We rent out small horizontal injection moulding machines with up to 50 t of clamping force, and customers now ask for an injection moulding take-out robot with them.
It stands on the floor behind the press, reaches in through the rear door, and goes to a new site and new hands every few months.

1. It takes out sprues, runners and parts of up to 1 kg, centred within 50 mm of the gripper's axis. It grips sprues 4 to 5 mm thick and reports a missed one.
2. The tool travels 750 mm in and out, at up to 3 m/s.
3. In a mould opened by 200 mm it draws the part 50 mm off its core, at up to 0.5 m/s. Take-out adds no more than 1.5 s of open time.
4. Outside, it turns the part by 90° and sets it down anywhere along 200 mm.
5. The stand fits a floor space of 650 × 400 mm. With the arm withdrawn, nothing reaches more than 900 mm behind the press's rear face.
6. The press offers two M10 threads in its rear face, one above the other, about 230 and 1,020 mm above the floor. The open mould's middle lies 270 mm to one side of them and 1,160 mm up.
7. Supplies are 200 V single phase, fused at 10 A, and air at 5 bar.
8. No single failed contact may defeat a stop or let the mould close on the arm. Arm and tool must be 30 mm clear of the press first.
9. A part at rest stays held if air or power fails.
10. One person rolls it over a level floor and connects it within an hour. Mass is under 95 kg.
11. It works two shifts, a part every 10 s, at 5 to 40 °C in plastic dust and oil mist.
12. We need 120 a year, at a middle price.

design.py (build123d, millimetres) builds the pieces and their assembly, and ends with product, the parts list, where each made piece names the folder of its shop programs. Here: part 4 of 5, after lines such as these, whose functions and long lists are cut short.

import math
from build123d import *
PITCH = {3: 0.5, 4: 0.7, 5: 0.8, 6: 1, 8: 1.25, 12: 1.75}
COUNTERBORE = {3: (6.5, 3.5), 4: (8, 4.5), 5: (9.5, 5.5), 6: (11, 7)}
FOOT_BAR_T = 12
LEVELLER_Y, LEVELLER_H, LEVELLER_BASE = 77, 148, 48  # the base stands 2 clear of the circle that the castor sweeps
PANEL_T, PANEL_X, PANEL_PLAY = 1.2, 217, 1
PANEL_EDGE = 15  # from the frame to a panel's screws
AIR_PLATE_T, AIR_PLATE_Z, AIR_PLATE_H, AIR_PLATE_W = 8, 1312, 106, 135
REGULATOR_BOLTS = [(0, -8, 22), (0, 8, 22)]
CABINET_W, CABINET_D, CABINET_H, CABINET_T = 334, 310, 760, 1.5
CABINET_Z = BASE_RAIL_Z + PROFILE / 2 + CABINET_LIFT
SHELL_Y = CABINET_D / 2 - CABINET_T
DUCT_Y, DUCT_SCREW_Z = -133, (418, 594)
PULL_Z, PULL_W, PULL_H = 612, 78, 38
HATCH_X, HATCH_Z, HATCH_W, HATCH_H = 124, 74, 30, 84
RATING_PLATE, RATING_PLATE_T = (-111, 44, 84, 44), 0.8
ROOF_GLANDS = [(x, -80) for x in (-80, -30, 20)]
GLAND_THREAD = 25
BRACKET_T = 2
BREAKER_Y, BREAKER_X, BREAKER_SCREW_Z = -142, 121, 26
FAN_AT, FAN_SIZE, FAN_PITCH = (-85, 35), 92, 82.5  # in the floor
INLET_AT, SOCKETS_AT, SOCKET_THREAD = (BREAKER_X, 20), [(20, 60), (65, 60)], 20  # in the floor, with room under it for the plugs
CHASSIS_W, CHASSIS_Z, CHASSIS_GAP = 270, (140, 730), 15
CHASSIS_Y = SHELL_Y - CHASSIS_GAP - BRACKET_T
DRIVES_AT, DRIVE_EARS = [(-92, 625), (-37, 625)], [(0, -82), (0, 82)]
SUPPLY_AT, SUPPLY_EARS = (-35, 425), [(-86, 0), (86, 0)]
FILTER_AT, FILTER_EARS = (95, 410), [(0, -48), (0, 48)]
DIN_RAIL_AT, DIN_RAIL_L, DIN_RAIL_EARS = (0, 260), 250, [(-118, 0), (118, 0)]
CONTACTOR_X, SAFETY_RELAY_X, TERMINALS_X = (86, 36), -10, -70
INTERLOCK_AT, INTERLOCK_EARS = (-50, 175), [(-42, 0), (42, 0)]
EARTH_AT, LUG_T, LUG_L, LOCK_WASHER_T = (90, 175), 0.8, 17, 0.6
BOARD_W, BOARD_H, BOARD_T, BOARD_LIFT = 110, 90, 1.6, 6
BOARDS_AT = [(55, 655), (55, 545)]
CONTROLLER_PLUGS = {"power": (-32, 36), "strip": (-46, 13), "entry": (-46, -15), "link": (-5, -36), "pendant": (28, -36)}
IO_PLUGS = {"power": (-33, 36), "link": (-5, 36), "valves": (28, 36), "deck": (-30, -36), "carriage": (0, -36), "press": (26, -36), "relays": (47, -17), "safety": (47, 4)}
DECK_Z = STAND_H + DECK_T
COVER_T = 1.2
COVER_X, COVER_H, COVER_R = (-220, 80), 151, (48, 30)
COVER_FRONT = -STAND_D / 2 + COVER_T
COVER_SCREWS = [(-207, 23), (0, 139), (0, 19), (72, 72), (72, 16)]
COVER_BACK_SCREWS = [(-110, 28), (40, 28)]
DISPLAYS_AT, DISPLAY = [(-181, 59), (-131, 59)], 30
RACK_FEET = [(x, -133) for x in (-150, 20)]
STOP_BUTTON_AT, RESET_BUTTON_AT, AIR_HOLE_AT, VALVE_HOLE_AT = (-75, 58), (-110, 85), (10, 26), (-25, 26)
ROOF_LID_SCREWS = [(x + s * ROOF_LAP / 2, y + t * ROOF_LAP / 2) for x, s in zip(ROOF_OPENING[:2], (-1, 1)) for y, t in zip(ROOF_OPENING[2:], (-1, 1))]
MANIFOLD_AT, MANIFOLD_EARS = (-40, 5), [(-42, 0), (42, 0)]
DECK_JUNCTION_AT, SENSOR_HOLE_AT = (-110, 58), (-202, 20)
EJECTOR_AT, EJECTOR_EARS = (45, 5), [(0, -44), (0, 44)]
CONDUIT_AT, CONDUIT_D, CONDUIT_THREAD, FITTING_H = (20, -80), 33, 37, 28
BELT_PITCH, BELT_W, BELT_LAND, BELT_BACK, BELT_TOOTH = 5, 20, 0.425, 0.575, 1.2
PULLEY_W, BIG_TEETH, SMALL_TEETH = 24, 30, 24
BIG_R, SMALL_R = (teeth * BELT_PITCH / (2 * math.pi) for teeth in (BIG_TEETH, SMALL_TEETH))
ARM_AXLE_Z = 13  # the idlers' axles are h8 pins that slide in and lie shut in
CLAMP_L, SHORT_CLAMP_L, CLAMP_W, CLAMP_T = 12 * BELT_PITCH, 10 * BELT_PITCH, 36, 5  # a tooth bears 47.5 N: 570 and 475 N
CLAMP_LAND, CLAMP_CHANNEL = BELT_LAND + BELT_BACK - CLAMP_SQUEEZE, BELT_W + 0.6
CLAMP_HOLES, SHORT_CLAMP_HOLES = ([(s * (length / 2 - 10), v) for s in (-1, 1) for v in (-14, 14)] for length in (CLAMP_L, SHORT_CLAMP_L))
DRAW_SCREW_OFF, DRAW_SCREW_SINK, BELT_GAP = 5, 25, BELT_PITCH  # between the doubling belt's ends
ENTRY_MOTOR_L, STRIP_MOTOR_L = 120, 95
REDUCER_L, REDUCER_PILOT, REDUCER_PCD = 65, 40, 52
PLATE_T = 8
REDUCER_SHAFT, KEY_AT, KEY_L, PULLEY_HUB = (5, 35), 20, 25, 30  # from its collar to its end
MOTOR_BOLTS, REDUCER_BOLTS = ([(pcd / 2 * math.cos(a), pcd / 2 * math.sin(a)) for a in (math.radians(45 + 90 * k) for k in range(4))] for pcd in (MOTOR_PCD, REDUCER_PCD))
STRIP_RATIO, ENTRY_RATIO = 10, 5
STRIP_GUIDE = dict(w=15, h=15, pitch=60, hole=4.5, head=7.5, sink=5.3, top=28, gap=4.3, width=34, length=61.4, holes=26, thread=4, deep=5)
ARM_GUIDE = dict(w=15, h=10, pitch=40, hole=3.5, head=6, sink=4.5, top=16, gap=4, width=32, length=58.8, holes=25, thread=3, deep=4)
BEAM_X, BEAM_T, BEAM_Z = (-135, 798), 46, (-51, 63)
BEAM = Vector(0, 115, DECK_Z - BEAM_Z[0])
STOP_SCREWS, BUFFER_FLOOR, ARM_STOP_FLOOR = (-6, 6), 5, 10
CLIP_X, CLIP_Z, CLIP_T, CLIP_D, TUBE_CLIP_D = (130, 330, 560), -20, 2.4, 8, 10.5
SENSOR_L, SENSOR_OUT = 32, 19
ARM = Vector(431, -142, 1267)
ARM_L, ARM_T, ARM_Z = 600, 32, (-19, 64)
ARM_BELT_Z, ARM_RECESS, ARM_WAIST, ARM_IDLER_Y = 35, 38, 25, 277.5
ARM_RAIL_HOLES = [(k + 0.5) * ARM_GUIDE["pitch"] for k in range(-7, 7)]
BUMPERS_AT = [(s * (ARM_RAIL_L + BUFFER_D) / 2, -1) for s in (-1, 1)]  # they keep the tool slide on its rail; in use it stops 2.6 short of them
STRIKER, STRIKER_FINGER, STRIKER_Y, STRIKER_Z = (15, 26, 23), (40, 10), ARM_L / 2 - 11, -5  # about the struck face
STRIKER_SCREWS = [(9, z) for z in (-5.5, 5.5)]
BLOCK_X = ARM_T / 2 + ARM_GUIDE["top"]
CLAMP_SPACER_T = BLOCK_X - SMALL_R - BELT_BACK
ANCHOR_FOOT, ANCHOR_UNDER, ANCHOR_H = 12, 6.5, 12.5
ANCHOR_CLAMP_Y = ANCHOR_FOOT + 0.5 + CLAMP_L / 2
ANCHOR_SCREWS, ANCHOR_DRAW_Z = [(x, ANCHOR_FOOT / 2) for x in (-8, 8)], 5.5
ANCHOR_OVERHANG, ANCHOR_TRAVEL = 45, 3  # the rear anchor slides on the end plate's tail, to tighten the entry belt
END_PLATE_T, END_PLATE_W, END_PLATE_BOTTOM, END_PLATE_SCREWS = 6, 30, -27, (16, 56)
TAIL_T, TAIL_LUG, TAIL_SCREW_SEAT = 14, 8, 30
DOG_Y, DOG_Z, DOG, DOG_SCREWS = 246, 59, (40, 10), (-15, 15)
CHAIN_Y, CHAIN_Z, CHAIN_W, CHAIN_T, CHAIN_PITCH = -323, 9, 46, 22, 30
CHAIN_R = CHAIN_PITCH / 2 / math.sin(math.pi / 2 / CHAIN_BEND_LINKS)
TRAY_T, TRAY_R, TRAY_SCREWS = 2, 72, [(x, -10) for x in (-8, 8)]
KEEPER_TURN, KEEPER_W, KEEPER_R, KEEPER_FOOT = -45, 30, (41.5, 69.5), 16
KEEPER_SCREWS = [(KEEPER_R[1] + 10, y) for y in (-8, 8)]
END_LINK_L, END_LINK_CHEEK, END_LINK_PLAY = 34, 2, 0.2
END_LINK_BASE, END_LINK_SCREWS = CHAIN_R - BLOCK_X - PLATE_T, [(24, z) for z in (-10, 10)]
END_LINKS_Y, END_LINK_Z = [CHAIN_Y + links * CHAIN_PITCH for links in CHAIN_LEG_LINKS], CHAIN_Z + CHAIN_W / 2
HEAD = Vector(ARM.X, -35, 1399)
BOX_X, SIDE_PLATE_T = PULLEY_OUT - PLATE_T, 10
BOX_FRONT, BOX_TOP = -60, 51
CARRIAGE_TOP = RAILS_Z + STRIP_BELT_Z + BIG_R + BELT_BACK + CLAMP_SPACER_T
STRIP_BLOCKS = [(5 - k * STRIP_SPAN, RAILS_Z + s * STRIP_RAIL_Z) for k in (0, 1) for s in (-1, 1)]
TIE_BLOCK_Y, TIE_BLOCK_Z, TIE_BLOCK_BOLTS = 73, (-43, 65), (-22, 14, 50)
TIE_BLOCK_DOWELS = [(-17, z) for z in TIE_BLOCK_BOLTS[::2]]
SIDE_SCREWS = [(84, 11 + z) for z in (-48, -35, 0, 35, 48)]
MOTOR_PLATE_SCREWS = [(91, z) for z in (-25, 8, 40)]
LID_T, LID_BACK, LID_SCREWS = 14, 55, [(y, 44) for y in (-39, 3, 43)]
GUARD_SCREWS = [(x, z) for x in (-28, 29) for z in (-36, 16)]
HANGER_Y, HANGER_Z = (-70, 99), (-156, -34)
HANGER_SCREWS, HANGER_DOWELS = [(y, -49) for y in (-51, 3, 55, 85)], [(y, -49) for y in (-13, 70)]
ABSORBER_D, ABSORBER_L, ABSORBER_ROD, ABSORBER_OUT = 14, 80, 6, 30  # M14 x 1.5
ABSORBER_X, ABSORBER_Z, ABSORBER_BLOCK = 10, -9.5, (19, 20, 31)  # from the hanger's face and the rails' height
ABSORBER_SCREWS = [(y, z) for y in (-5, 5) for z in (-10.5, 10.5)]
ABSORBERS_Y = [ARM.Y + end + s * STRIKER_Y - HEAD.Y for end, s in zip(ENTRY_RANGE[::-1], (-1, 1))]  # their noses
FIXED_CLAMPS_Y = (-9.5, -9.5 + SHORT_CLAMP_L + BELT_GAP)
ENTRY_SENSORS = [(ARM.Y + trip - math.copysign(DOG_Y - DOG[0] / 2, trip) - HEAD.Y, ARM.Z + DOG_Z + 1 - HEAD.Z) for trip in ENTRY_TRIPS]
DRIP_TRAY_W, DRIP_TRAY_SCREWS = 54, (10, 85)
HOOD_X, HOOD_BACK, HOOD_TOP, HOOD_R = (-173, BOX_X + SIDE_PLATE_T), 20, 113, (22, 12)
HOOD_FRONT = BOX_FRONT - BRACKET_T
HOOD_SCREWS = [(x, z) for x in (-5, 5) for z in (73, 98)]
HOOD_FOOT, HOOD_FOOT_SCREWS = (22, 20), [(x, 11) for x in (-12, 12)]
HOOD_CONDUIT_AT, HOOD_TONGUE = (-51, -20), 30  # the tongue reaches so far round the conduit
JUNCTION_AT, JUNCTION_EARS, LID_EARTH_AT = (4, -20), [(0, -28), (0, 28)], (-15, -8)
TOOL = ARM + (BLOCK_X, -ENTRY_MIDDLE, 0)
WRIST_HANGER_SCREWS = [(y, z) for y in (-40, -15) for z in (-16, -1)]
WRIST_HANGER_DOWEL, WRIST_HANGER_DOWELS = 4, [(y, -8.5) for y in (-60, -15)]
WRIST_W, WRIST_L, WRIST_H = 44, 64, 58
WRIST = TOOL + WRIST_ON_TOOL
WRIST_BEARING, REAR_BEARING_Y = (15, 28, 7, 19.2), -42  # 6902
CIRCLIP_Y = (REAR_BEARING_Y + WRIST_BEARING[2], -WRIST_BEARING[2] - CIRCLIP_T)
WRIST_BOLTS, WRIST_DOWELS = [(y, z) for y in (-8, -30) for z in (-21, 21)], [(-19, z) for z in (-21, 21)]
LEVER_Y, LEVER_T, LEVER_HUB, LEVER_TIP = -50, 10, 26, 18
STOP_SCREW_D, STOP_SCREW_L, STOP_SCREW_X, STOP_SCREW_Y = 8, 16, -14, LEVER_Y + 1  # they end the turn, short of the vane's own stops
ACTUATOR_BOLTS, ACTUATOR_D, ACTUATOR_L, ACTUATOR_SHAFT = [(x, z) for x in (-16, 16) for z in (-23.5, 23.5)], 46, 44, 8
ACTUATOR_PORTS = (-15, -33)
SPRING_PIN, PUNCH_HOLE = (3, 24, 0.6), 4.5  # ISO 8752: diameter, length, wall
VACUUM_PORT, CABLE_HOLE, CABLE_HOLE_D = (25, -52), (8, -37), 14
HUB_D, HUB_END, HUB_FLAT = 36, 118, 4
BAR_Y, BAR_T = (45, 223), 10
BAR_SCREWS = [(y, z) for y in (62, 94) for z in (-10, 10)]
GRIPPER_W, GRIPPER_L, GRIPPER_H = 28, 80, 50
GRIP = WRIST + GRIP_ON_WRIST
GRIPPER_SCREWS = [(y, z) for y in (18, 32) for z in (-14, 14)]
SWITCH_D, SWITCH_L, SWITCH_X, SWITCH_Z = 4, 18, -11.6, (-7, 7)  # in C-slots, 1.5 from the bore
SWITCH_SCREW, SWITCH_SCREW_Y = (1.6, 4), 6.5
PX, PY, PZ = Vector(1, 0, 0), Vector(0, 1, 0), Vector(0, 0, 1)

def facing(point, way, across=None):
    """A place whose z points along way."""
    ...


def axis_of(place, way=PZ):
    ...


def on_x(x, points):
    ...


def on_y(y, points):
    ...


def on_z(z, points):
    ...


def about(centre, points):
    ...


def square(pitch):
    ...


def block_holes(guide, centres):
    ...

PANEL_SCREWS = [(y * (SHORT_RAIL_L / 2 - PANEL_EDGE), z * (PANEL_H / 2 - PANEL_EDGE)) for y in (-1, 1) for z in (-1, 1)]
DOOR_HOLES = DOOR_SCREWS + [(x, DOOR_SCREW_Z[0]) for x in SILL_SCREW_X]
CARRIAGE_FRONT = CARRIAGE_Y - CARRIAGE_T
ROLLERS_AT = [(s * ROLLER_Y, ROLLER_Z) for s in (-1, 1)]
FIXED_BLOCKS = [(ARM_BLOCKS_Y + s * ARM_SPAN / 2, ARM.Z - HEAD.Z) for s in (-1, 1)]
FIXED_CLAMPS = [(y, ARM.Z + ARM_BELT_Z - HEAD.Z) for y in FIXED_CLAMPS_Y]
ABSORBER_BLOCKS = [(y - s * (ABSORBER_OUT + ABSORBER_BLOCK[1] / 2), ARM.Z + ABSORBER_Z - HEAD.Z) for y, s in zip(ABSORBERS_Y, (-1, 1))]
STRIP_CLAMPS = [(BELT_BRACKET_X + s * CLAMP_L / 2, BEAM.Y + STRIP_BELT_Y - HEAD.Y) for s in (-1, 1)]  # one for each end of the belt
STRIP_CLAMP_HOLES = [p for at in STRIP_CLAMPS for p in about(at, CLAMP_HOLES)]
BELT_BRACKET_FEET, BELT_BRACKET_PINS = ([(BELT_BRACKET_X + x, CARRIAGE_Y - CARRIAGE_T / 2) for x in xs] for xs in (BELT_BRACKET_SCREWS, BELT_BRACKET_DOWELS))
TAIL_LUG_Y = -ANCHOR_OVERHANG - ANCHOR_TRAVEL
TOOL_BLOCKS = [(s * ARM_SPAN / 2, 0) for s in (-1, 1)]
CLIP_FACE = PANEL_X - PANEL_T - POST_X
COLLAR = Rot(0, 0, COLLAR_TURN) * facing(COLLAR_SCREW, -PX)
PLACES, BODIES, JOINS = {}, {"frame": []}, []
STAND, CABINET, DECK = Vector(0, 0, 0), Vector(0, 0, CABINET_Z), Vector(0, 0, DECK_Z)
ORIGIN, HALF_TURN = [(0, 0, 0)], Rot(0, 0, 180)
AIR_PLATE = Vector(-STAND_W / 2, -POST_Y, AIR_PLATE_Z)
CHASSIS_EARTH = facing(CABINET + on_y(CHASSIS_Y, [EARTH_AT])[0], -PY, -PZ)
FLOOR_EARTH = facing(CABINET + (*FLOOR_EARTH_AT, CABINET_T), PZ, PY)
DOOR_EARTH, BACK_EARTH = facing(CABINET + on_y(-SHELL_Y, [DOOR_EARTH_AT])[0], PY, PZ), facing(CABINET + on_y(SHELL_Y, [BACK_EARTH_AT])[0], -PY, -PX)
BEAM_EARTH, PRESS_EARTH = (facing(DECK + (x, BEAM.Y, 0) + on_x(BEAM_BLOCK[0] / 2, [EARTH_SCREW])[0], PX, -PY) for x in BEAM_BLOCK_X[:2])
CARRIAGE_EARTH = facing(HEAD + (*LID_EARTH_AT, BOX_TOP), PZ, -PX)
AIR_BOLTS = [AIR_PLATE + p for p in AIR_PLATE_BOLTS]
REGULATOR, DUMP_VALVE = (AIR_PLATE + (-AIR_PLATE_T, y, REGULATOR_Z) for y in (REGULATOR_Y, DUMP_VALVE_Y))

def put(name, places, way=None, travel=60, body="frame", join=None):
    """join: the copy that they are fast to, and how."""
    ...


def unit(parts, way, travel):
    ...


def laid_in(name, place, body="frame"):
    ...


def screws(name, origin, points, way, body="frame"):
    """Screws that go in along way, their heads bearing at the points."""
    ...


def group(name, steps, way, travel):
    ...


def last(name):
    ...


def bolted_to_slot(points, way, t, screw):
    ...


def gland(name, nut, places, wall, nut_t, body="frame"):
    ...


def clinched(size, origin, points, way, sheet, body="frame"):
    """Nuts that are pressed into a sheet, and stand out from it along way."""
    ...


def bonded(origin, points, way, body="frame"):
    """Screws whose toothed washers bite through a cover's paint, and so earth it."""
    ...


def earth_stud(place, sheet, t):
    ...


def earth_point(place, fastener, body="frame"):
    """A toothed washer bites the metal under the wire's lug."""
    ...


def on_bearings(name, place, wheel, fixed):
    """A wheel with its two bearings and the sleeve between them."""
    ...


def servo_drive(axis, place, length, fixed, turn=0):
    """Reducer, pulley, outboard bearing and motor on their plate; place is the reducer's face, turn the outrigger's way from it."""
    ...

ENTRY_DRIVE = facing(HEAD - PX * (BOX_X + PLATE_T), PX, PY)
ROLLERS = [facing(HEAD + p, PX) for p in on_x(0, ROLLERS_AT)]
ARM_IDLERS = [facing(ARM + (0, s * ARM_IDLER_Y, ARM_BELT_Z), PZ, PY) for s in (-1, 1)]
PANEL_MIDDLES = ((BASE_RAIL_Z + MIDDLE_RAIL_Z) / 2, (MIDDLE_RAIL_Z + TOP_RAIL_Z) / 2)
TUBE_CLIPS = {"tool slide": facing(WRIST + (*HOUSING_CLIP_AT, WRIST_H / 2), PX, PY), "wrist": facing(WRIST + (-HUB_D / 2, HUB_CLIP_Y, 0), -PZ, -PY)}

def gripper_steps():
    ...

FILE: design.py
def wrist_steps():
    body, rear = "tool slide", WRIST - PY * WRIST_L
    steps = [put("Wrist housing", Pos(WRIST), body=body)]
    for clip, y, way in zip(CIRCLIP_Y, (REAR_BEARING_Y, -WRIST_BEARING[2]), (-PY, PY)):
        steps.append(put("Circlip", facing(WRIST + PY * clip, PY), way, 40, body, ("Wrist housing-1", "snap")))
        steps.append(unit([("Wrist bearing inner ring", facing(WRIST + PY * y, PY), "wrist"), ("Wrist bearing outer ring", facing(WRIST + PY * y, PY), body)], way, 40))
        JOINS.extend([[last("Wrist bearing outer ring"), "Wrist housing-1", "press"], [last("Wrist bearing inner ring"), "Wrist shaft-1", "glue"]])
    steps += [
        put("Stop lever", Pos(WRIST + PY * LEVER_Y), -PX, 50, "wrist"), put("Wrist shaft", Pos(WRIST), PY, 70, "wrist"),
        unit([("Wrist actuator case", Pos(rear), body), ("Wrist actuator vane", Pos(rear), "wrist")], -PY, 40),
        screws("Screw M4x12", rear, on_y(-6, ACTUATOR_BOLTS), PY, body),
        put("Spring pin", facing(WRIST + (-SPRING_PIN[1] / 2, LEVER_Y, 0), PX), -PX, 45, "wrist", ("Stop lever-1", "press")),
        put("Flow control", [Pos(rear + (0, y, ACTUATOR_D / 2 + 1)) for y in ACTUATOR_PORTS], PZ, 20, body)]
    for way in (-PZ, PZ):
        screw = WRIST + (STOP_SCREW_X, STOP_SCREW_Y, 0)
        steps += [put("Stop screw", facing(screw + way * (LEVER_TIP + STOP_SCREW_L), way), way, 28, body), put("Thin nut M8", facing(screw + way * WRIST_H / 2, way), way, 20, body)]
    for on, clip in TUBE_CLIPS.items():
        steps += [put("Tube clip", clip, axis_of(clip, PY), 20, on), screws("Button screw M4x8", clip.position, [axis_of(clip, PY) * CLIP_T], -axis_of(clip, PY), on)]
    return steps + [
        put("Dowel 6x16", [facing(WRIST + p, PX) for p in on_x(WRIST_W / 2 - PLATE_T, WRIST_DOWELS)], PX, 25, body, ("Wrist housing-1", "press")),
        put("Wrist hanger", Pos(TOOL + PX * PLATE_T), PX, 30, body), screws("Screw M5x50", WRIST, on_x(-WRIST_W / 2, WRIST_BOLTS), PX, body),
        put("Air elbow", facing(TOOL + (PLATE_T, *VACUUM_PORT), -PX, -PY), -PX, 20, body),  # the port for a suction tool
        put("Gripper bar", Pos(WRIST), PX, 40, "wrist"), screws("Screw M4x16", WRIST, on_x(HUB_FLAT + BAR_T - COUNTERBORE[4][1], BAR_SCREWS), -PX, "wrist"),
        *group("gripper", gripper_steps(), -PX, 40), screws("Screw M3x30", GRIP, on_x(COUNTERBORE[3][1] - GRIPPER_W / 2, GRIPPER_SCREWS), PX, "wrist")]


ABSORBERS = {name: facing(HEAD + (-BLOCK_X - PLATE_T - ABSORBER_X, y, z), way) for name, y, (_, z), way in zip(("rear absorber", "front absorber"), ABSORBERS_Y, ABSORBER_BLOCKS, (-PY, PY))}
CHAIN_CENTRE = ARM + (0, CHAIN_Y, CHAIN_Z)


def entry_belt_steps():
    """The front anchor is fixed; a screw draws the rear one along the end plate's tail, and two bolts lock it."""
    top, end = ARM + PZ * ARM_Z[1], ARM - PY * ARM_L / 2
    rear, front = anchors = [Pos(top) * Pos(0, -ARM_L / 2 - ANCHOR_OVERHANG, 0), Pos(top) * HALF_TURN * Pos(0, -ARM_L / 2, 0)]
    heads = lambda anchor, z=ANCHOR_H - COUNTERBORE[5][1]: [anchor * Pos(x, y, z) for x, y in ANCHOR_SCREWS]
    return [
        put("Arm end plate", Pos(end), -PY, 30, "arm"),
        screws("Screw M4x16", end, [(0, -END_PLATE_T, END_PLATE_SCREWS[0])], PY, "arm"), screws("Screw M4x40", end, [(0, -TAIL_SCREW_SEAT, END_PLATE_SCREWS[1])], PY, "arm"),
        put("Belt clamp", [p * Pos(0, ANCHOR_CLAMP_Y, ANCHOR_UNDER - CLAMP_LAND) * Rot(0, 0, 90) for p in anchors], PZ, 30, "arm"),
        laid_in("Entry belt", Pos(top + PZ * ANCHOR_UNDER), "arm"),
        put("Belt anchor", anchors, PZ, 30, "arm"),
        put("Screw M4x12", [p * Pos(v, ANCHOR_CLAMP_Y + u, ANCHOR_H) for p in anchors for u, v in CLAMP_HOLES], PZ, 25, "arm"),
        put("Screw M5x16", heads(front), PZ, 30, "arm"), put("Screw M5x30", heads(rear), PZ, 42, "arm"),
        screws("Screw M4x20", top - PY * ARM_L / 2, [(0, TAIL_LUG_Y - TAIL_LUG, ANCHOR_DRAW_Z)], PY, "arm"),
        put("Washer M5", heads(rear, -TAIL_T - 1), -PZ, 15, "arm"), put("Nut M5", heads(rear, -TAIL_T - 1 - 4.7), -PZ, 15, "arm")]


def arm_steps():
    end, outside = ARM - PY * (ARM_L / 2 + END_PLATE_T), -BLOCK_X - PLATE_T
    steps = [put("Arm", Pos(ARM), body="arm")]
    for way, body, blocks in ((PX, "tool slide", [TOOL.Y + y for y, _ in TOOL_BLOCKS]), (-PX, "carriage", [HEAD.Y + y for y, _ in FIXED_BLOCKS])):
        face = ARM + way * ARM_T / 2
        steps += [
            put("Arm rail", facing(face, way), way, 30, "arm"),
            screws("Screw M3x12", face + way * (ARM_GUIDE["h"] - ARM_GUIDE["sink"]), [PY * y for y in ARM_RAIL_HOLES], -way, "arm"),
            *[put("Arm block", facing((face.X, y, face.Z), way), PY, 520, body) for y in blocks]]
    strikers = [Pos(ARM + (-ARM_T / 2, s * STRIKER_Y, STRIKER_Z)) * Rot(turn, 0, 0) for s, turn in ((-1, 0), (1, 180))]
    steps += [
        put("Arm stop", [facing(ARM + p, PX) for p in on_x(ARM_T / 2, BUMPERS_AT)], PX, 30, "arm"), screws("Screw M4x16", ARM, on_x(ARM_T / 2 + ARM_STOP_FLOOR, BUMPERS_AT), -PX, "arm"),
        put("Striker", strikers, -PX, 30, "arm"),
        screws("Screw M5x16", STAND, [(p * Pos(at)).position for p in strikers for at in on_x(COUNTERBORE[5][1] - STRIKER[0], STRIKER_SCREWS)], PX, "arm")]
    for place, name, way in zip(ARM_IDLERS, ("rear idler", "front idler"), (-PY, PY)):
        steps += [*group(name, on_bearings("Arm idler", place, name, "arm"), way, 60),
                  put("Shim", [place * Pos(0, 0, z) for z in (-PULLEY_W / 2 - 1, PULLEY_W / 2)], way, 45, "arm"),
                  put("Dowel 10x50", place * Pos(0, 0, ARM_AXLE_Z - ARM_BELT_Z), PZ, 65, "arm")]
    on_belt = lambda way, y: facing(Vector(ARM.X, y, ARM.Z + ARM_BELT_Z) + way * (SMALL_R + BELT_BACK), way)
    middle, ends = on_belt(PX, TOOL.Y), [on_belt(-PX, HEAD.Y + y) * turn for y, turn in zip(FIXED_CLAMPS_Y, (Rot(), HALF_TURN))]
    steps += [
        put("Belt clamp", middle * Pos(0, 0, -CLAMP_LAND), PX, 30, "tool slide"), put("Short clamp", [p * Pos(0, 0, -CLAMP_LAND) for p in ends], -PX, 30, "carriage"),
        laid_in("Doubling belt", ARM_IDLERS[0], "arm"),
        put("Clamp spacer", middle, PX, 30, "tool slide"), put("Draw spacer", ends, -PX, 30, "carriage"),
        *[screws("Screw M4x40", (p * Pos(DRAW_SCREW_SINK - SHORT_CLAMP_L / 2, DRAW_SCREW_OFF, CLAMP_SPACER_T / 2)).position, ORIGIN, axis_of(p, PX), "carriage") for p in ends],
        put("Sensor dog", [Pos(ARM + (-ARM_T / 2, s * DOG_Y, DOG_Z)) for s in (-1, 1)], -PX, 30, "arm"),
        screws("Button screw M3x8", ARM, [(-ARM_T / 2 - BRACKET_T, s * DOG_Y + y, DOG_Z) for s in (-1, 1) for y in DOG_SCREWS], PX, "arm"),
        *entry_belt_steps(),
        put("Chain tray", Pos(end), -PY, 30, "arm"), screws("Screw M4x8", end, on_y(-TRAY_T, TRAY_SCREWS), PY, "arm"),
        put("Arm hanger", Pos(HEAD), -PX, 30, "carriage"),
        screws("Screw M3x8", HEAD, on_x(outside + COUNTERBORE[3][1], block_holes(ARM_GUIDE, FIXED_BLOCKS)), PX, "carriage"),
        screws("Screw M4x25", HEAD, on_x(outside, [p for at in FIXED_CLAMPS for p in about(at, SHORT_CLAMP_HOLES)]), PX, "carriage"),
        put("Proximity sensor", [facing(HEAD + p, -PX) for p in on_x(outside, ENTRY_SENSORS)], -PX, 35, "carriage"),
        put("Drip tray", Pos(HEAD + (-BLOCK_X - PLATE_T / 2, 0, HANGER_Z[0])), -PZ, 30, "carriage"),
        screws("Button screw M3x6", HEAD, [(-BLOCK_X - PLATE_T / 2, y, HANGER_Z[0] - BRACKET_T) for y in DRIP_TRAY_SCREWS], PZ, "carriage")]
    for (name, nose), at in zip(ABSORBERS.items(), ABSORBER_BLOCKS):
        way = axis_of(nose)
        steps += [*group(name, [put("Absorber block", Pos(HEAD + (outside, *at)), body="carriage"), unit([("Absorber body", nose, "carriage"), ("Absorber rod", nose, name)], -way, 90),
                                put("Absorber nut", nose * Pos(0, 0, -ABSORBER_OUT) * Rot(0, 0, 90), way, 55, "carriage")], -PX, 30),
                  screws("Screw M4x25", HEAD, on_x(outside - ABSORBER_BLOCK[0], about(at, ABSORBER_SCREWS)), PX, "carriage")]
    return steps + [
        put("Tool plate", Pos(TOOL), PX, 30, "tool slide"),
        screws("Screw M3x8", TOOL, on_x(PLATE_T - COUNTERBORE[3][1], block_holes(ARM_GUIDE, TOOL_BLOCKS)), -PX, "tool slide"),
        screws("Screw M4x25", TOOL, on_x(PLATE_T, about((0, ARM_BELT_Z), CLAMP_HOLES)), -PX, "tool slide"),
        put("Dowel 4x16", [facing(TOOL + p, PX) for p in on_x(0, WRIST_HANGER_DOWELS)], PX, 25, "tool slide", ("Tool plate-1", "press"))]


def chain_steps():
    steps, keeper = [], Pos(CHAIN_CENTRE) * Rot(0, 0, KEEPER_TURN)
    for y, way, turn, body in zip(END_LINKS_Y, (PX, -PX), (0, 180), ("tool slide", "carriage")):
        link = Pos(ARM + way * CHAIN_R + (0, y, END_LINK_Z)) * Rot(0, turn, 0)
        steps += [put("End link", link, way, 40, body),
                  screws("Screw M4x10", STAND, [(link * Pos(p)).position for p in on_x(-CHAIN_T / 2 - END_LINK_PLAY - COUNTERBORE[4][1], END_LINK_SCREWS)], -way, body)]
    return steps + [
        put("Cable chain", Pos(CHAIN_CENTRE), -PY, 400, "arm"),
        put("Chain keeper", keeper, PZ, 60, "arm"), put("Button screw M3x6", [keeper * Pos(x, y, BRACKET_T) for x, y in KEEPER_SCREWS], PZ, 18, "arm")]


def carriage_steps():
    body, outer, left = "carriage", BOX_X + SIDE_PLATE_T, -BOX_X - PLATE_T
    steps = [
        put("Carriage plate", Pos(HEAD), -PY, 40, body),
        screws("Screw M4x12", HEAD, on_y(CARRIAGE_FRONT + COUNTERBORE[4][1], block_holes(STRIP_GUIDE, STRIP_BLOCKS)), PY, body),
        *[put("Clamp spacer", Pos(HEAD + (*at, CARRIAGE_TOP - CLAMP_SPACER_T)), PZ, 30, body) for at in STRIP_CLAMPS],
        put("Dowel 6x16", [Pos(HEAD + p) for p in on_z(CARRIAGE_TOP - PLATE_T, BELT_BRACKET_PINS)], PZ, 25, body, ("Carriage plate-1", "press")),
        put("Belt bracket", Pos(HEAD + PZ * CARRIAGE_TOP), PZ, 30, body),
        screws("Screw M5x20", HEAD, on_z(CARRIAGE_TOP + PLATE_T, BELT_BRACKET_FEET), -PZ, body),
        screws("Screw M4x25", HEAD, on_z(CARRIAGE_TOP + PLATE_T, STRIP_CLAMP_HOLES), -PZ, body),
        put("Dowel 6x16", [facing(HEAD + p, PY) for p in on_y(CARRIAGE_FRONT - PLATE_T, TIE_BLOCK_DOWELS)], -PY, 25, body, ("Carriage plate-1", "press")),
        put("Tie block", Pos(HEAD), -PY, 50, body), screws("Screw M6x40", HEAD, [(0, TIE_BLOCK_Y + COUNTERBORE[6][1], z) for z in TIE_BLOCK_BOLTS], PY, body),
        *group("entry drive", [put("Motor plate", Pos(HEAD), body=body), *servo_drive("Entry", ENTRY_DRIVE, ENTRY_MOTOR_L, body)], -PY, 200),
        screws("Screw M5x20", HEAD, on_x(left, MOTOR_PLATE_SCREWS), PX, body),
        put("Box lid", Pos(HEAD), PX, 60, body), screws("Screw M4x16", HEAD, on_x(left, LID_SCREWS), PX, body)]
    for place, name in zip(ROLLERS, ("rear roller", "front roller")):
        steps += group(name, [*on_bearings("Roller", place, name, body), put("Roller axle", place, PX, 50, body),
                              *[put("Bearing sleeve", place * Pos(0, 0, z), way, 20, body) for z, way in ((-BOX_X, -PX), (PULLEY_W / 2, PX))]], PX, 60)
    return steps + [
        put("Side plate", Pos(HEAD), PX, 30, body),
        screws("Screw M5x16", HEAD, on_x(outer - COUNTERBORE[5][1], SIDE_SCREWS + ROLLERS_AT), -PX, body),
        screws("Screw M4x12", HEAD, on_x(outer - COUNTERBORE[4][1], LID_SCREWS), -PX, body),
        laid_in("Entry belt bight", Pos(HEAD), body),
        *group("arm", arm_steps(), -PZ, 80),
        put("Dowel 6x16", [facing(HEAD + p, PX) for p in on_x(left - PLATE_T, HANGER_DOWELS)], -PX, 30, body, ("Motor plate-1", "press")),
        screws("Screw M5x16", HEAD, on_x(left - PLATE_T, HANGER_SCREWS) + on_x(left, ROLLERS_AT), PX, body),
        *group("wrist", wrist_steps(), PX, 80), screws("Screw M4x14", TOOL, on_x(2 * PLATE_T, WRIST_HANGER_SCREWS), -PX, "tool slide"),
        *chain_steps(),
        put("Junction block", Pos(HEAD + (*JUNCTION_AT, BOX_TOP)), PZ, 40, body), screws("Screw M3x10", HEAD, on_z(BOX_TOP + 3, about(JUNCTION_AT, JUNCTION_EARS)), -PZ, body),
        *earth_point(CARRIAGE_EARTH, "Screw M5x12", body),
        *group("guard", [put("Pulley guard", Pos(HEAD + PY * BOX_FRONT), body=body), clinched(3, HEAD, on_y(BOX_FRONT, HOOD_SCREWS), PY, "Pulley guard-1", body)], PZ, 190),
        screws("Button screw M3x8", HEAD, on_y(HOOD_FRONT, GUARD_SCREWS), PY, body)]


def cover_steps():
    door, body = CABINET - PY * SHELL_Y, "carriage"
    steps = [
        put("Hood back", Pos(HEAD + PY * HOOD_BACK), PZ, 90, body), *bonded(HEAD + PY * HOOD_BACK, on_z(BOX_TOP + BRACKET_T, HOOD_FOOT_SCREWS), -PZ, body),
        put("Conduit fitting", Pos(HEAD + (*HOOD_CONDUIT_AT, HOOD_TOP)), PZ, 30, body), put("Conduit nut", Pos(HEAD + (*HOOD_CONDUIT_AT, HOOD_TOP - BRACKET_T - 6)), -PZ, 20, body),
        *group("hood", [put("Hood shell", Pos(HEAD), body=body), put("Hood front", Pos(HEAD + PY * HOOD_FRONT), -PY, 20, body, ("Hood shell-1", "weld"))], -PY, 110),  # TIG corners, ground flush
        screws("Button screw M3x6", HEAD, on_y(HOOD_FRONT - COVER_T, HOOD_SCREWS), PY, body),
        put("Valve manifold", Pos(DECK + (*MANIFOLD_AT, 0)), PZ), put("Vacuum ejector", Pos(DECK + (*EJECTOR_AT, 0)), PZ),
        screws("Screw M4x12", DECK, on_z(4, about(MANIFOLD_AT, MANIFOLD_EARS) + about(EJECTOR_AT, EJECTOR_EARS)), -PZ),
        put("Junction block", Pos(DECK + (*DECK_JUNCTION_AT, 0)), PZ), screws("Screw M3x10", DECK, on_z(3, about(DECK_JUNCTION_AT, JUNCTION_EARS)), -PZ),
        *group("rack", [put("Switch rack", Pos(DECK)), clinched(3, DECK, on_y(COVER_FRONT + BRACKET_T, COVER_SCREWS), PY, "Switch rack-1")], PZ, 60),
        screws("Screw M4x12", DECK, on_z(BRACKET_T, RACK_FEET), -PZ),
        put("Pressure switch", [Pos(DECK + p) for p in on_y(COVER_FRONT, DISPLAYS_AT)], PY, 30, join=("Switch rack-1", "clamp")),
        *group("main cover", [put("Cover shell", Pos(DECK)), put("Cover front", Pos(DECK + PY * COVER_FRONT), -PY, 20, join=("Cover shell-1", "weld")),  # TIG corners, ground flush
                              put("Cover back", Pos(DECK + PY * (BEAM.Y + BEAM_T)), PY, 20, join=("Cover shell-1", "weld")),
                              *gland("Conduit fitting", "Conduit nut", [Pos(DECK + (*CONDUIT_AT, COVER_H))], COVER_T, 6),
                              *gland("Stop button", "Stop button nut", [facing(DECK + (COVER_X[0], *STOP_BUTTON_AT), -PX)], COVER_T, 5),
                              *gland("Reset button", "Stop button nut", [facing(DECK + (COVER_X[0], *RESET_BUTTON_AT), -PX)], COVER_T, 5),
                              clinched(5, DECK, on_z(COVER_H - COVER_T, ROOF_LID_SCREWS), -PZ, "Cover shell-1"),
                              put("Grommet", [facing(DECK + p, PX) for p in on_x(COVER_X[0], [AIR_HOLE_AT, VALVE_HOLE_AT])], -PX, 20),
                              put("Grommet", facing(DECK + on_y(BEAM.Y + BEAM_T, [SENSOR_HOLE_AT])[0], PY), PY, 20)], PZ, 170),
        screws("Button screw M3x6", DECK, on_y(COVER_FRONT - COVER_T, COVER_SCREWS), PY),
        *bonded(DECK, on_y(BEAM.Y + BEAM_T + COVER_T, COVER_BACK_SCREWS), -PY),
        put("Roof lid", Pos(DECK + PZ * COVER_H), PZ, 30), *bonded(DECK, on_z(COVER_H + COVER_T, ROOF_LID_SCREWS), -PZ),
        *group("door", [put("Door", Pos(door)), *earth_stud(DOOR_EARTH, "Door-1", CABINET_T)], -PY, 60), screws("Button screw M4x6", door, on_y(-CABINET_T, DOOR_HOLES), PY),
        put("Door pull", Pos(door + PZ * PULL_Z), -PY, 30, join=("Door-1", "snap")),
        put("Rating plate", Pos(door + (RATING_PLATE[0], -CABINET_T, RATING_PLATE[1])), -PY, 20, join=("Door-1", "glue"))]
    for s, turn in ((1, Rot()), (-1, HALF_TURN)):
        steps += [put("Side panel", [turn * Pos(PANEL_X, 0, z) for z in PANEL_MIDDLES], PX * s),
                  screws("Button screw M4x8", STAND, [p for z in PANEL_MIDDLES for p in on_x(s * PANEL_X, about((0, z), PANEL_SCREWS))], PX * -s)]
    return steps + [
        put("Air plate", Pos(AIR_PLATE), -PX), *bolted_to_slot(AIR_BOLTS, -PX, AIR_PLATE_T, "Screw M8x20"),
        put("Filter regulator", Pos(REGULATOR), -PX), screws("Button screw M4x8", REGULATOR - PX * 3, REGULATOR_BOLTS, PX),
        put("Dump valve", Pos(DUMP_VALVE), -PX), screws("Button screw M4x8", DUMP_VALVE - PX * 3, REGULATOR_BOLTS, PX)]


def copies(name, shape):
    return [place * shape for place in PLACES[name]]


# ======== Materials and bought units

PROFILE_ALLOY, PLATE_ALLOY, SHEET, STEEL = "aluminium 6063-T6", "aluminium 6061-T6", "steel DC01", "mild steel S235"
WHITE, BRIGHT, ZINC = "#e2dee0 paint", "aluminium", "zinc steel"

MADE = {
    (PROFILE_ALLOY, BRIGHT): ["Post", "Long rail", "Short rail", "Beam", "Arm"],
    (PLATE_ALLOY, BRIGHT): ["Top plate", "Beam block", "Idler plate", "Stop post", "Drive plate", "Jack block", "Clamp spacer", "Belt anchor", "Roller", "Carriage plate", "Tie block", "Side plate",
                            "Motor plate", "Box lid", "Arm hanger", "Arm end plate", "Wrist hanger", "Wrist housing", "Gripper body", "Gripper cap", "Outrigger", "Draw spacer", "Absorber block", "Striker"],
    (PLATE_ALLOY, "#1e1e20 anodised aluminium"): ["Tool plate", "Air plate", "Cabinet spacer", "Roof spacer"],
    (PLATE_ALLOY, "#b59a4a anodised aluminium"): ["Gripper bar"],
    ("aluminium 7075-T6", BRIGHT): ["Wrist shaft", "Jaw"],
    ("brass C360", "brass"): ["Piston"],
    ("aluminium 5052-H32", BRIGHT): ["Rating plate", "Drip tray"],
    (SHEET, WHITE): ["Side panel", "Cabinet side", "Cabinet floor", "Cabinet roof", "Door", "Cabinet back", "Cover shell", "Cover front", "Cover back", "Hood shell", "Hood front", "Hood back", "Roof lid", "End cap"],
    (SHEET, ZINC): ["Chassis", "Breaker bracket", "Switch rack", "Sensor rail", "Pulley guard", "Sensor dog", "Chain keeper"],
    (SHEET, "blackened steel"): ["Chain tray"],
    (STEEL, WHITE): ["Foot bar"],
    (STEEL, ZINC): ["Tie bracket", "Nut bar", "Belt clamp", "Short clamp", "Belt bracket", "Stop lever"],
    ("steel C45", "blackened steel"): ["Roller axle", "Bearing sleeve", "Idler sleeve", "Pulley stub"],
    ("spring steel", "blackened steel"): ["Jaw spring"],
    ("FR4", "green plastic"): ["Controller board", "IO board"]}
STANDARD = {"Screw": "ISO4762", "Button screw": "ISO7380", "Sunk screw": "ISO10642", "Set screw": "ISO4026", "Nut": "ISO4032", "Thin nut": "ISO4035", "Washer": "ISO7089", "Dowel": "ISO2338", "Clinch nut": "CLINCH", "Earth stud": "STUD"}


def thread(d, points, way, length, male=False, pitch=None):
    return [{"male": male, "d": d, "pitch": pitch or PITCH[d], "from": list(p), "to": list(Vector(p) + way * length)} for p in points]


def bought(name, material, finish, grams, threads=(), **more):
    return {"bought": name, "material": material, "finish": finish, "grams": grams, **({"threads": threads} if threads else {}), **more}


def drive_units(axis, watts, torque, ratio, output, grams):
    motor, reducer = f"AC servo motor {watts} W, 200 V, {torque} N m, 3000 rpm, 60 mm frame, 17 bit encoder", f"planetary reducer {ratio}:1, 60 mm frame, {output} N m"
    return {
        f"{axis} motor case": bought(motor, "aluminium and steel", "black paint", round(0.75 * grams)),
        f"{axis} motor rotor": bought(motor, "steel", "ground steel", round(0.25 * grams)),
        f"{axis} reducer case": bought(reducer, "aluminium and steel", BRIGHT, 650, thread(5, on_z(0, REDUCER_BOLTS), -PZ, 10) + thread(5, on_z(-REDUCER_L, MOTOR_BOLTS), PZ, 11)),
        f"{axis} reducer input": bought(reducer, "steel", "ground steel", 130, thread(4, [COLLAR.position - axis_of(COLLAR) * 3.75], -axis_of(COLLAR), 10)),
        f"{axis} reducer output": bought(reducer, "steel", "ground steel", 260, thread(5, [(0, 0, REDUCER_SHAFT[1])], -PZ, 12)),
        f"{axis} servo drive": bought(f"servo drive {watts} W, 200 V single phase, pulse input, forced stop input, dynamic brake and built-in 10 W braking resistor", "aluminium and plastic", "dark grey plastic", 800)}


def block_threads(guide):
    return thread(guide["thread"], on_z(guide["top"], square(guide["holes"])), -PZ, guide["deep"])


CASTOR, ACTUATOR = "swivel castor 40 x 16, nylon wheel, stem M8 x 30, 80 kg", "pneumatic rotary vane actuator, size 30, 100 degrees, 1.8 N m at 5 bar, two reed switches"
ENTRY_BELT = "timing belt T5, 20 wide, polyurethane with steel cords, open, 780 long"
REED_SWITCH = "reed switch 24 V for 4 mm C-slot, with lamp and set screw"
ABSORBER = "hydraulic shock absorber M14 x 1.5, stroke 16, 30 J, self-compensating, with return spring"
BOUGHT = {
    **drive_units("Strip", 200, 0.64, STRIP_RATIO, 15, 850), **drive_units("Entry", 400, 1.27, ENTRY_RATIO, 40, 1250),
    "Idler bearing inner ring": {"bought": "BEARING 6900"}, "Idler bearing outer ring": {"bought": "BEARING 6900"},
    "Wrist bearing inner ring": {"bought": "BEARING 6902"}, "Wrist bearing outer ring": {"bought": "BEARING 6902"},
    "Stub bearing inner ring": {"bought": "BEARING 6802"}, "Stub bearing outer ring": {"bought": "BEARING 6802"},
    "Magnet": bought("ring magnet for cylinder pistons 19 x 8.1 x 3, bonded ferrite, 0.2 T", "ferrite", "black plastic", 2.5),
    "O ring": {"bought": "ORING 16x2"}, "Rod seal": {"bought": "ORING 4.8x1.9"}, "Board standoff": {"bought": "STANDOFF M3x8"},
    # Shims are picked to leave an idler 0.1 of float.
    "Shim": bought("shim ring 10 x 16 x 1, steel, DIN 988", "steel", "steel", 1),
    "Circlip": bought("bore circlip DIN 472 28 x 1.2, groove 29.4 x 1.3", "spring steel", "blackened steel", 1.8, flexible=True),
    "Lock washer": bought("toothed lock washer 5.3, DIN 6798 A", "spring steel", ZINC, 0.3),
    "Ring lug": bought("crimp ring terminal M5, 1.5 mm2", "copper", "nickel", 1),
    "Key": bought("parallel key 5 x 5 x 25, DIN 6885 A", "steel C45", "steel", 5),
    "Slot nut": bought("T-slot nut for profile, slot 8, M8, steel", "mild steel", ZINC, 12.6, thread(8, [(0, 0, 1.2)], -PZ, 7.6)),
    "Buffer": bought("urethane buffer 16 x 15 on a steel washer, counterbored for M4", "TPU", "black rubber", 5),
    "Arm stop": bought("urethane stop ring 16 x 15 bonded on a steel collar, counterbored for M4", "steel and TPU", "black rubber", 8),
    "Cable clip": bought("P-clip 8 mm, nylon, for M4", "PA6", "black plastic", 1),
    "Tube clip": bought("P-clip 10.5 mm, nylon, for M4", "PA6", "black plastic", 1),
    "Spring pin": bought("slotted spring pin ISO 8752 3 x 24, heavy duty, 6.32 kN", "spring steel", "blackened steel", 0.8, flexible=True),
    "Stop screw": bought("stop screw M8 x 16 with urethane tip", "steel", "blackened steel", 5, thread(STOP_SCREW_D, ORIGIN, -PZ, STOP_SCREW_L - 2, True)),
    "Absorber body": bought(ABSORBER, "steel", "blackened steel", 62, thread(ABSORBER_D, ORIGIN, -PZ, ABSORBER_L, True, 1.5)), "Absorber rod": bought(ABSORBER, "steel", "chrome", 9),
    "Absorber nut": bought("lock nut M14 x 1.5, 17 across flats", "steel", "blackened steel", 4, thread(ABSORBER_D, ORIGIN, PZ, 5, pitch=1.5)),
    "Jaw pad": bought("self-adhesive urethane vee pad 18 x 16 x 4", "TPU", "black rubber", 1.2),
    "Castor stem": bought(CASTOR, "steel", ZINC, 20, thread(8, ORIGIN, PZ, 30, True)), "Castor fork": bought(CASTOR, "steel", ZINC, 55), "Castor wheel": bought(CASTOR, "PA6", "white plastic", 18),
    "Levelling foot": bought("levelling foot M12 x 120, steel base 48", "steel", ZINC, 205, thread(12, [(0, 0, 29)], PZ, LEVELLER_H - 29, True)),
    "Panel clip": bought("panel clip for profile, slot 8, quarter turn, M4", "PA6-GF30", "grey plastic", 12, thread(4, [(0, -CLIP_FACE, PANEL_EDGE)], PY, 2 * CLIP_FACE)),
    "Filter regulator": bought("filter regulator G1/4 with gauge and push-in fittings for 8 mm tube, 0.5 to 7 bar", "zinc and brass", "brass", 160),
    "Dump valve": bought("3/2 solenoid dump valve G1/4, shut without current, 24 V 2 W, lockable, with silencer and push-in fittings for 8 mm tube", "aluminium and plastic", "black plastic", 170),
    "Chassis post": bought("hexagon standoff M4 x 15, tapped through", "brass", "nickel", 4, thread(4, ORIGIN, PZ, CHASSIS_GAP)),
    "Power supply": bought("enclosed power supply 24 V 150 W, 6.5 A", "aluminium", BRIGHT, 480),
    "Noise filter": bought("mains filter 250 V 10 A", "steel", ZINC, 300),
    "Din rail": bought("top hat rail 35 x 7.5, 250 long", "steel", ZINC, 85),
    "Contactor": bought("contactor 9 A, coil 24 V DC 3 W, with mirror contact, rail clip", "plastic and copper", "dark grey plastic", 220),
    "Safety relay": bought("configurable safety relay 24 V DC, five two-channel inputs, monitored reset, instant and delayed outputs of 2 A, rail clip", "plastic and copper", "yellow plastic", 300),
    "Interlock relays": bought("relay module, three relays with force-guided contacts, EN 61810-3, coils 24 V 0.5 W, 6 A", "plastic and copper", "grey plastic", 110),
    "Terminal row": bought("terminal blocks, 12 ways with earth terminals and fuses of 4 A and 2 A, rail clip", "PA6 V0", "grey plastic", 130),
    "Breaker": bought("circuit breaker, 2 poles, 250 V 10 A, panel mounting", "plastic and copper", "grey plastic", 160, thread(3, [(0, 0, s * BREAKER_SCREW_Z) for s in (-1, 1)], PY, 8)),
    "Fan": bought("axial fan 92 x 92 x 25, 24 V 3 W, 87 m3/h, with M4 inserts", "PBT", "black plastic", 95, thread(4, on_y(0, square(FAN_PITCH)), -PY, 25)),
    "Filter mat": bought("washable filter mat 104 x 104 x 3, pulls out of a self-adhesive rubber frame 120 x 120 x 6", "rubber", "black rubber", 80),
    "Wiring duct": bought("wiring duct 25 x 25 with M4 inserts", "PVC", "grey plastic", 50, thread(4, [(0, 0, z) for z in DUCT_SCREW_Z], -PX, 5)),
    "Door pull": bought("flush pull 78 x 38, snap-in", "ABS", "black plastic", 14),
    "Cable gland": bought("cable gland M25 x 1.5 with split insert, nylon", "PA6", "black plastic", 18, thread(GLAND_THREAD, ORIGIN, -PZ, 10, True, 1.5)),
    "Gland nut": bought("lock nut M25 x 1.5, nylon", "PA6", "black plastic", 3, thread(GLAND_THREAD, ORIGIN, PZ, 5, pitch=1.5)),
    "Mains inlet": bought("circular panel inlet M25, 2 poles and earth, keyed, 250 V 20 A", "zinc", "nickel", 45, thread(GLAND_THREAD, ORIGIN, -PZ, 10, True, 1.5)),
    "Panel socket": bought("circular panel socket M20, 19 pins, keyed, 5 A", "zinc", "nickel", 30, thread(SOCKET_THREAD, ORIGIN, -PZ, 10, True, 1.5)),
    "Socket nut": bought("lock nut M20 x 1.5", "brass", "nickel", 8, thread(SOCKET_THREAD, ORIGIN, PZ, 5, pitch=1.5)),
    "Conduit fitting": bought("straight fitting PG29 for corrugated conduit", "PA6", "black plastic", 35, thread(CONDUIT_THREAD, ORIGIN, -PZ, 10, True, 1.6)),
    "Conduit nut": bought("lock nut PG29", "PA6", "black plastic", 6, thread(CONDUIT_THREAD, ORIGIN, PZ, 6, pitch=1.6)),
    "Stop button": bought("latching mushroom switch for emergency stop, M22, 24 V 3 A, two opening contacts", "PA6", "red plastic", 45, thread(22, ORIGIN, -PZ, 12, True, 1)),
    "Reset button": bought("push button switch M22, 24 V 3 A, one closing contact", "PA6", "blue plastic", 25, thread(22, ORIGIN, -PZ, 12, True, 1)),
    "Stop button nut": bought("lock ring M22 x 1", "PA6", "black plastic", 2, thread(22, ORIGIN, PZ, 5, pitch=1)),
    "Grommet": bought("slit rubber grommet 9 x 14", "rubber", "black rubber", 1),
    "Pressure switch": bought("digital pressure switch 30 x 30, 24 V, with panel clip", "PBT", "light grey plastic", 45, inside="black plastic"),
    "Valve manifold": bought("manifold with two 5/2 solenoid valves, 24 V 1 W, 7 bar, and a block with two supply outlets", "aluminium and plastic", "light grey plastic", 420),
    "Vacuum ejector": bought("vacuum ejector with valve and filter, 24 V 1 W", "aluminium and plastic", "light grey plastic", 130),
    "Junction block": bought("sensor junction block, 8 keyed M8 sockets, 24 V", "PBT", "dark grey plastic", 60),
    "Proximity sensor": bought("inductive proximity sensor M8 x 1, 24 V, 4 mm, with lock nut", "brass", "nickel", 12, thread(8, ORIGIN, -PZ, SENSOR_OUT, True, 1)),
    "Drive pulley": bought("timing pulley T5, 30 teeth, 20 mm belt, with hub, bore 14, keyway", "aluminium 6061", BRIGHT, 122),
    "Strip idler": bought("timing idler pulley T5, 30 teeth, 20 mm belt, seats for 6900", "aluminium 6061", BRIGHT, 88),
    "Arm idler": bought("timing idler pulley T5, 24 teeth, 20 mm belt, seats for 6900", "aluminium 6061", BRIGHT, 45),
    "Strip belt": bought("timing belt T5, 20 wide, polyurethane with steel cords, open, 1970 long", "TPU", "black rubber", 85, flexible=True),
    "Doubling belt": bought("timing belt T5, 20 wide, polyurethane with steel cords, open, 1225 long", "TPU", "white plastic", 53, flexible=True),
    "Entry belt": bought(ENTRY_BELT, "TPU", "black rubber", 25, flexible=True), "Entry belt bight": bought(ENTRY_BELT, "TPU", "black rubber", 9, flexible=True),
    "Strip rail": bought("profile rail 15, 405 long", "bearing steel", "ground steel", 590),
    "Strip block": bought("carriage for profile rail 15, standard, 11.4 kN", "bearing steel", "ground steel", 180, block_threads(STRIP_GUIDE)),
    "Arm rail": bought("miniature profile rail 15, 545 long", "bearing steel", "ground steel", 578),
    "Arm block": bought("carriage for miniature profile rail 15, long, 6.37 kN", "bearing steel", "ground steel", 92, block_threads(ARM_GUIDE)),
    "Cable chain": bought("cable chain 38 x 17 inside, pitch 30, radius 58, 22 links", "PA6-GF30", "black plastic", 287),
    "End link": bought("end link for cable chain 38 x 17, two holes for M4", "PA6-GF30", "black plastic", 25),
    "Wrist actuator case": bought(ACTUATOR, "aluminium", BRIGHT, 210, thread(5, [(0, y, ACTUATOR_D / 2 + 1) for y in ACTUATOR_PORTS], -PZ, 6)),
    "Wrist actuator vane": bought(ACTUATOR, "steel", "ground steel", 40),
    "Flow control": bought("flow control elbow M5, 4 mm tube", "brass and PBT", "nickel", 7, thread(5, ORIGIN, -PZ, 4, True)),
    "Air elbow": bought("push-in elbow M5, 4 mm tube", "brass and PBT", "black plastic", 4, thread(5, ORIGIN, -PZ, 4, True)),
    "Reed switch": bought(REED_SWITCH, "PBT", "black plastic", 0.6, thread(SWITCH_SCREW[0], [(-SWITCH_D / 2, SWITCH_SCREW_Y, 0)], PX, SWITCH_D, pitch=0.35)),
    "Switch screw": bought(REED_SWITCH, "brass", "nickel", 0.06, thread(SWITCH_SCREW[0], ORIGIN, -PZ, SWITCH_SCREW[1], True, 0.35))}


def piece_entries():
    entries = {name: {"folder": name.lower().replace(" ", "_"), "material": material, "finish": finish} for (material, finish), names in MADE.items() for name in names}
    entries["Foot bar"]["threads"] = thread(12, [(0, s * LEVELLER_Y, 0) for s in (-1, 1)], PZ, FOOT_BAR_T)
    entries["Wrist housing"]["threads"] = thread(STOP_SCREW_D, [(STOP_SCREW_X, STOP_SCREW_Y, z) for z in (-WRIST_H / 2, LEVER_TIP + 2)], PZ, WRIST_H / 2 - LEVER_TIP - 2)
    entries["Absorber block"]["threads"] = thread(ABSORBER_D, [(-ABSORBER_X, -ABSORBER_BLOCK[1] / 2, 0)], PY, ABSORBER_BLOCK[1], pitch=1.5)
    for name in PLACES:
        kind, _, size = name.rpartition(" ")
        if name not in entries:
            entries[name] = BOUGHT.get(name) or {"bought": f"{STANDARD[kind]} {size}", **({"finish": ZINC} if kind == "Screw" else {})}
    return entries


# ======== Cables and air lines

BLACK, GREY, BLUE, YELLOW, RED, EARTH = "black rubber", "grey plastic", "blue plastic", "yellow plastic", "#8a2420 plastic", "#8fb11d plastic"
CONDUIT_FOOT, CONDUIT_HEAD = DECK + (*CONDUIT_AT, COVER_H), HEAD + (*HOOD_CONDUIT_AT, HOOD_TOP)
CONDUIT_ARCH = [(0, 8), (0, 110), (7, 175), (26, 230), (67, 285), (130, 322), (200, 331), (270, 306), (325, 243), (351, 175), (360, 100), (360, 7)]  # out from its foot, and up


def laid(body, corners, radius):
    """Points and headings along straight runs with round bends."""
    corners = [Vector(c) for c in corners]
    runs = [b - a for a, b in zip(corners, corners[1:])]
    ways = [run.normalized() for run in runs]
    room = [run.length / (1 if k in (0, len(runs) - 1) else 2) - 0.5 for k, run in enumerate(runs)]
    points = [(corners[0], ways[0])]
    for k, corner in enumerate(corners[1:-1]):
        cut = min(radius * math.tan(math.radians(ways[k].get_angle(ways[k + 1])) / 2), room[k], room[k + 1])
        points += [(corner - ways[k] * cut, ways[k]), (corner + ways[k + 1] * cut, ways[k + 1])] if cut > 0.01 else []
    return [[body, [round(v, 1) for v in point], [round(v, 3) for v in way]] for point, way in points + [(corners[-1], ways[-1])]]


def cable(d, finish, *stretches):
    return {"d": d, "finish": finish, "through": [point for stretch in stretches for point in stretch]}


def lead(d, finish, corners, body="frame"):
    return cable(d, finish, laid(body, corners, 3.5 * d))


def moves(start, *steps):
    """Corners from start; each step sets the coordinates that it names."""
    corners = [Vector(start)]
    for change in steps:
        corners.append(Vector(*(change.get(axis, value) for axis, value in zip("xyz", corners[-1]))))
    return corners


def to(point=None, **change):
    return {**dict(zip("xyz", point or ())), **change}


def arch(inward=0, aside=0, ends=slice(1, -1)):
    """A lane in the conduit: its rising half stands on the frame, its falling half on the carriage."""
    span = CONDUIT_HEAD - CONDUIT_FOOT
    line = [CONDUIT_FOOT + (out, span.Y * out / span.X, up) for out, up in CONDUIT_ARCH]
    ways = [PZ, PZ, *((b - a).normalized() for a, b in zip(line[1:], line[3:-1])), -PZ, -PZ]
    return [["frame" if way.Z > 0 else "carriage", [round(v, 1) for v in point + PY.cross(way) * inward + PY * aside], [round(v, 3) for v in way]] for point, way in zip(line, ways)][ends]


def by_conduit(d, finish, lane, before, after, *more):
    """before: the corners on the frame; after: the moves on the carriage."""
    foot, head = CONDUIT_FOOT + (*lane, 0), CONDUIT_HEAD + (-lane[0], lane[1], 0)
    below = moves(before[-1], to(x=foot.X, y=foot.Y), to(foot))[1:]
    return cable(d, finish, laid("frame", before + [p for p in below if (p - before[-1]).length > 0.01], 3.5 * d), arch(*lane), laid("carriage", moves(head, *after), 3.5 * d), *more)


def by_chain(level):
    """From the chain's fixed end round its bend to the tool slide."""
    centre, c = CHAIN_CENTRE + PZ * level, math.sqrt(0.5)
    return [["arm", [round(v, 1) for v in centre + Vector(x, y) * CHAIN_R], [-y, x, 0]] for x, y in ((-1, 0), (-c, -c), (0, -1), (c, -c), (1, 0))]


def lug_mouth(place):
    return (place * Pos(LUG_L - 3, 0, LOCK_WASHER_T + 2)).position


def on_chassis(at, depth, x=0, z=0):
    return CABINET + (at[0] + x, CHASSIS_Y - depth, at[1] + z)


def on_rail(x, depth, z):
    return on_chassis((x, DIN_RAIL_AT[1]), depth, z=z)


def terminal(x, row):
    return on_rail(TERMINALS_X + x, 32, row * 19)


def patch(d, finish, start, end, lane):
    """Between two terminals that face the door; lane is the y where it crosses over."""
    square_on = [to(z=end.Z)] if min(abs(end.X - start.X), abs(end.Z - start.Z)) > 8 * d else []
    return lead(d, finish, moves(start, to(y=lane), *square_on, to(end, y=lane), to(end)))


def up_to_deck(start, lane, gland_at, height):
    """From a terminal in the cabinet through a roof gland and the top plate's window."""
    return moves(start, to(y=lane), to(z=CABINET_Z + CABINET_H - 85 + lane / 4), to(x=gland_at[0], y=gland_at[1]), to(z=DECK_Z + height))


def to_floor(d, finish, start, end, lane):
    """From a terminal that faces the door down to one that faces up."""
    return lead(d, finish, moves(start, to(y=lane), to(z=end.Z + 110), to(end, z=end.Z + 45), to(end)))


def cabinet_cables():
    contactor = lambda k, z, x=0: on_rail(CONTACTOR_X[k] + x, 48, z * 23)
    relay = lambda z, x=0: on_rail(SAFETY_RELAY_X + x, 101, z * 44)
    line_filter, supply = lambda x, z: on_chassis(FILTER_AT, 40, x, z * 30), lambda z: on_chassis(SUPPLY_AT, 14, 71, z)
    breaker, interlock = lambda z: CABINET + (BREAKER_X, BREAKER_Y + BRACKET_T + 55, HATCH_Z + z), lambda x, z: on_chassis(INTERLOCK_AT, 45, x, z * 12)
    inlet, press, pendant = (CABINET + (x, y, 12) for x, y in (INLET_AT, *SOCKETS_AT))
    earth, beam_earth, duct = lug_mouth(CHASSIS_EARTH), lug_mouth(BEAM_EARTH), CABINET + (CABINET_W / 2 - 16, DUCT_Y, 0)
    first_gland, second_gland, solenoid = *(about(at, GLAND_LANES) for at in ROOF_GLANDS[:2]), DUMP_VALVE + (-21, 8, 17)
    return [
        lead(7, BLACK, moves(inlet - PY * 4, to(z=breaker(-18).Z), to(breaker(-18)))),
        lead(3, EARTH, moves(inlet + PY * 6, to(z=CABINET_Z + 60), to(earth, z=earth.Z - 40), to(earth))),
        *[lead(3, EARTH, moves(terminal(x, -1), to(y=70), to(z=lug_mouth(place).Z + 60), to(lug_mouth(place) + axis_of(place, PX) * 35), to(lug_mouth(place))))
          for x, place in ((-33, DOOR_EARTH), (-27, FLOOR_EARTH), (-21, BACK_EARTH))],
        lead(7, BLACK, moves(breaker(18), to(y=-45), to(z=CABINET_Z + 200), to(duct, z=CABINET_Z + 330), to(z=CABINET_Z + 665), to(y=-60), to(z=line_filter(0, 1).Z), to(line_filter(0, 1), y=40), to(line_filter(0, 1)))),
        patch(6, BLACK, line_filter(8, -1), contactor(0, 1), 45), patch(5, BLACK, contactor(0, -1), contactor(1, -1), 50),
        patch(5, BLACK, terminal(22, 1), line_filter(-12, -1), 66), patch(5, BLACK, terminal(11, 1), supply(-26), 58),
        *[patch(5, BLACK, contactor(1, 1, 8 - 16 * k), on_chassis(at, 140, -11, 45), -42 + 12 * k) for k, at in enumerate(DRIVES_AT)],
        patch(4, BLUE, terminal(0, 1), supply(14), 68), patch(4, BLUE, terminal(28, -1), relay(-1, -18), 10),
        *[patch(3, BLUE, relay(-1, 12 + 6 * k), contactor(k, -1, -16), 4 + 8 * k) for k in (0, 1)],
        *[to_floor(2, finish, terminal(x, -1), CABINET + (FAN_AT[0] + x + 11, FAN_AT[1] + FAN_SIZE / 2 - 1, CABINET_T + 25), 85) for finish, x in ((RED, -14), (BLACK, -8))],
        patch(4, BLUE, supply(28), io_plug("power"), 95), patch(4, BLUE, supply(0), controller_plug("power"), 75),
        patch(5, GREY, controller_plug("link"), io_plug("link"), 100),
        *[patch(5, GREY, controller_plug(axis), on_chassis(at, 140, -11), -24) for axis, at in zip(("strip", "entry"), DRIVES_AT)],
        to_floor(5, GREY, controller_plug("pendant"), pendant + PX * 3, 28), to_floor(5, GREY, io_plug("press"), press + PX * 4, -6),
        patch(5, GREY, io_plug("relays"), interlock(20, 1), -20), to_floor(4, GREY, interlock(20, -1), press + PY * 4, 60),
        # the safety relay's lines: press, pendant, IO board, both servo drives, stop button, reset button, dump valve
        to_floor(4, YELLOW, relay(-1, -8), press - PX * 4, -14), to_floor(4, YELLOW, relay(-1, 2), pendant - PX * 3, -8),
        patch(4, YELLOW, relay(1, 18), io_plug("safety"), 8),
        *[patch(3, YELLOW, relay(1, -18 + 6 * k), on_chassis(at, 140, -11, 11), -16) for k, at in enumerate(DRIVES_AT)],
        lead(4, YELLOW, up_to_deck(relay(1), -50, first_gland[2], 22) + moves(DECK + (-135, -84, 22), to(y=STOP_BUTTON_AT[0], z=DECK_Z + STOP_BUTTON_AT[1]), to(x=COVER_X[0] + 42))),
        lead(4, YELLOW, up_to_deck(relay(1, -6), -58, first_gland[3], RESET_BUTTON_AT[1] - 15) + moves(DECK + (-140, *RESET_BUTTON_AT), to(x=COVER_X[0] + 30))),
        lead(4, YELLOW, up_to_deck(relay(1, 8), -64, second_gland[3], VALVE_HOLE_AT[1]) + moves(DECK + (-110, -45, VALVE_HOLE_AT[1]), to(x=-150, y=VALVE_HOLE_AT[0]), to(x=solenoid.X), to(solenoid))),
        lead(3, EARTH, up_to_deck(terminal(-30, 1), -56, second_gland[2], 70) + moves(DECK + (20, -20, 70), to(y=20), to(beam_earth - PY * 25), to(beam_earth)))]


GLAND_LANES = [(-4, 2), (4, 2), (0, -5), (0, 6.5)]


def controller_plug(name):
    return on_chassis(BOARDS_AT[0], BOARD_LIFT + BOARD_T, *CONTROLLER_PLUGS[name])


def io_plug(name):
    return on_chassis(BOARDS_AT[1], BOARD_LIFT + BOARD_T, *IO_PLUGS[name])
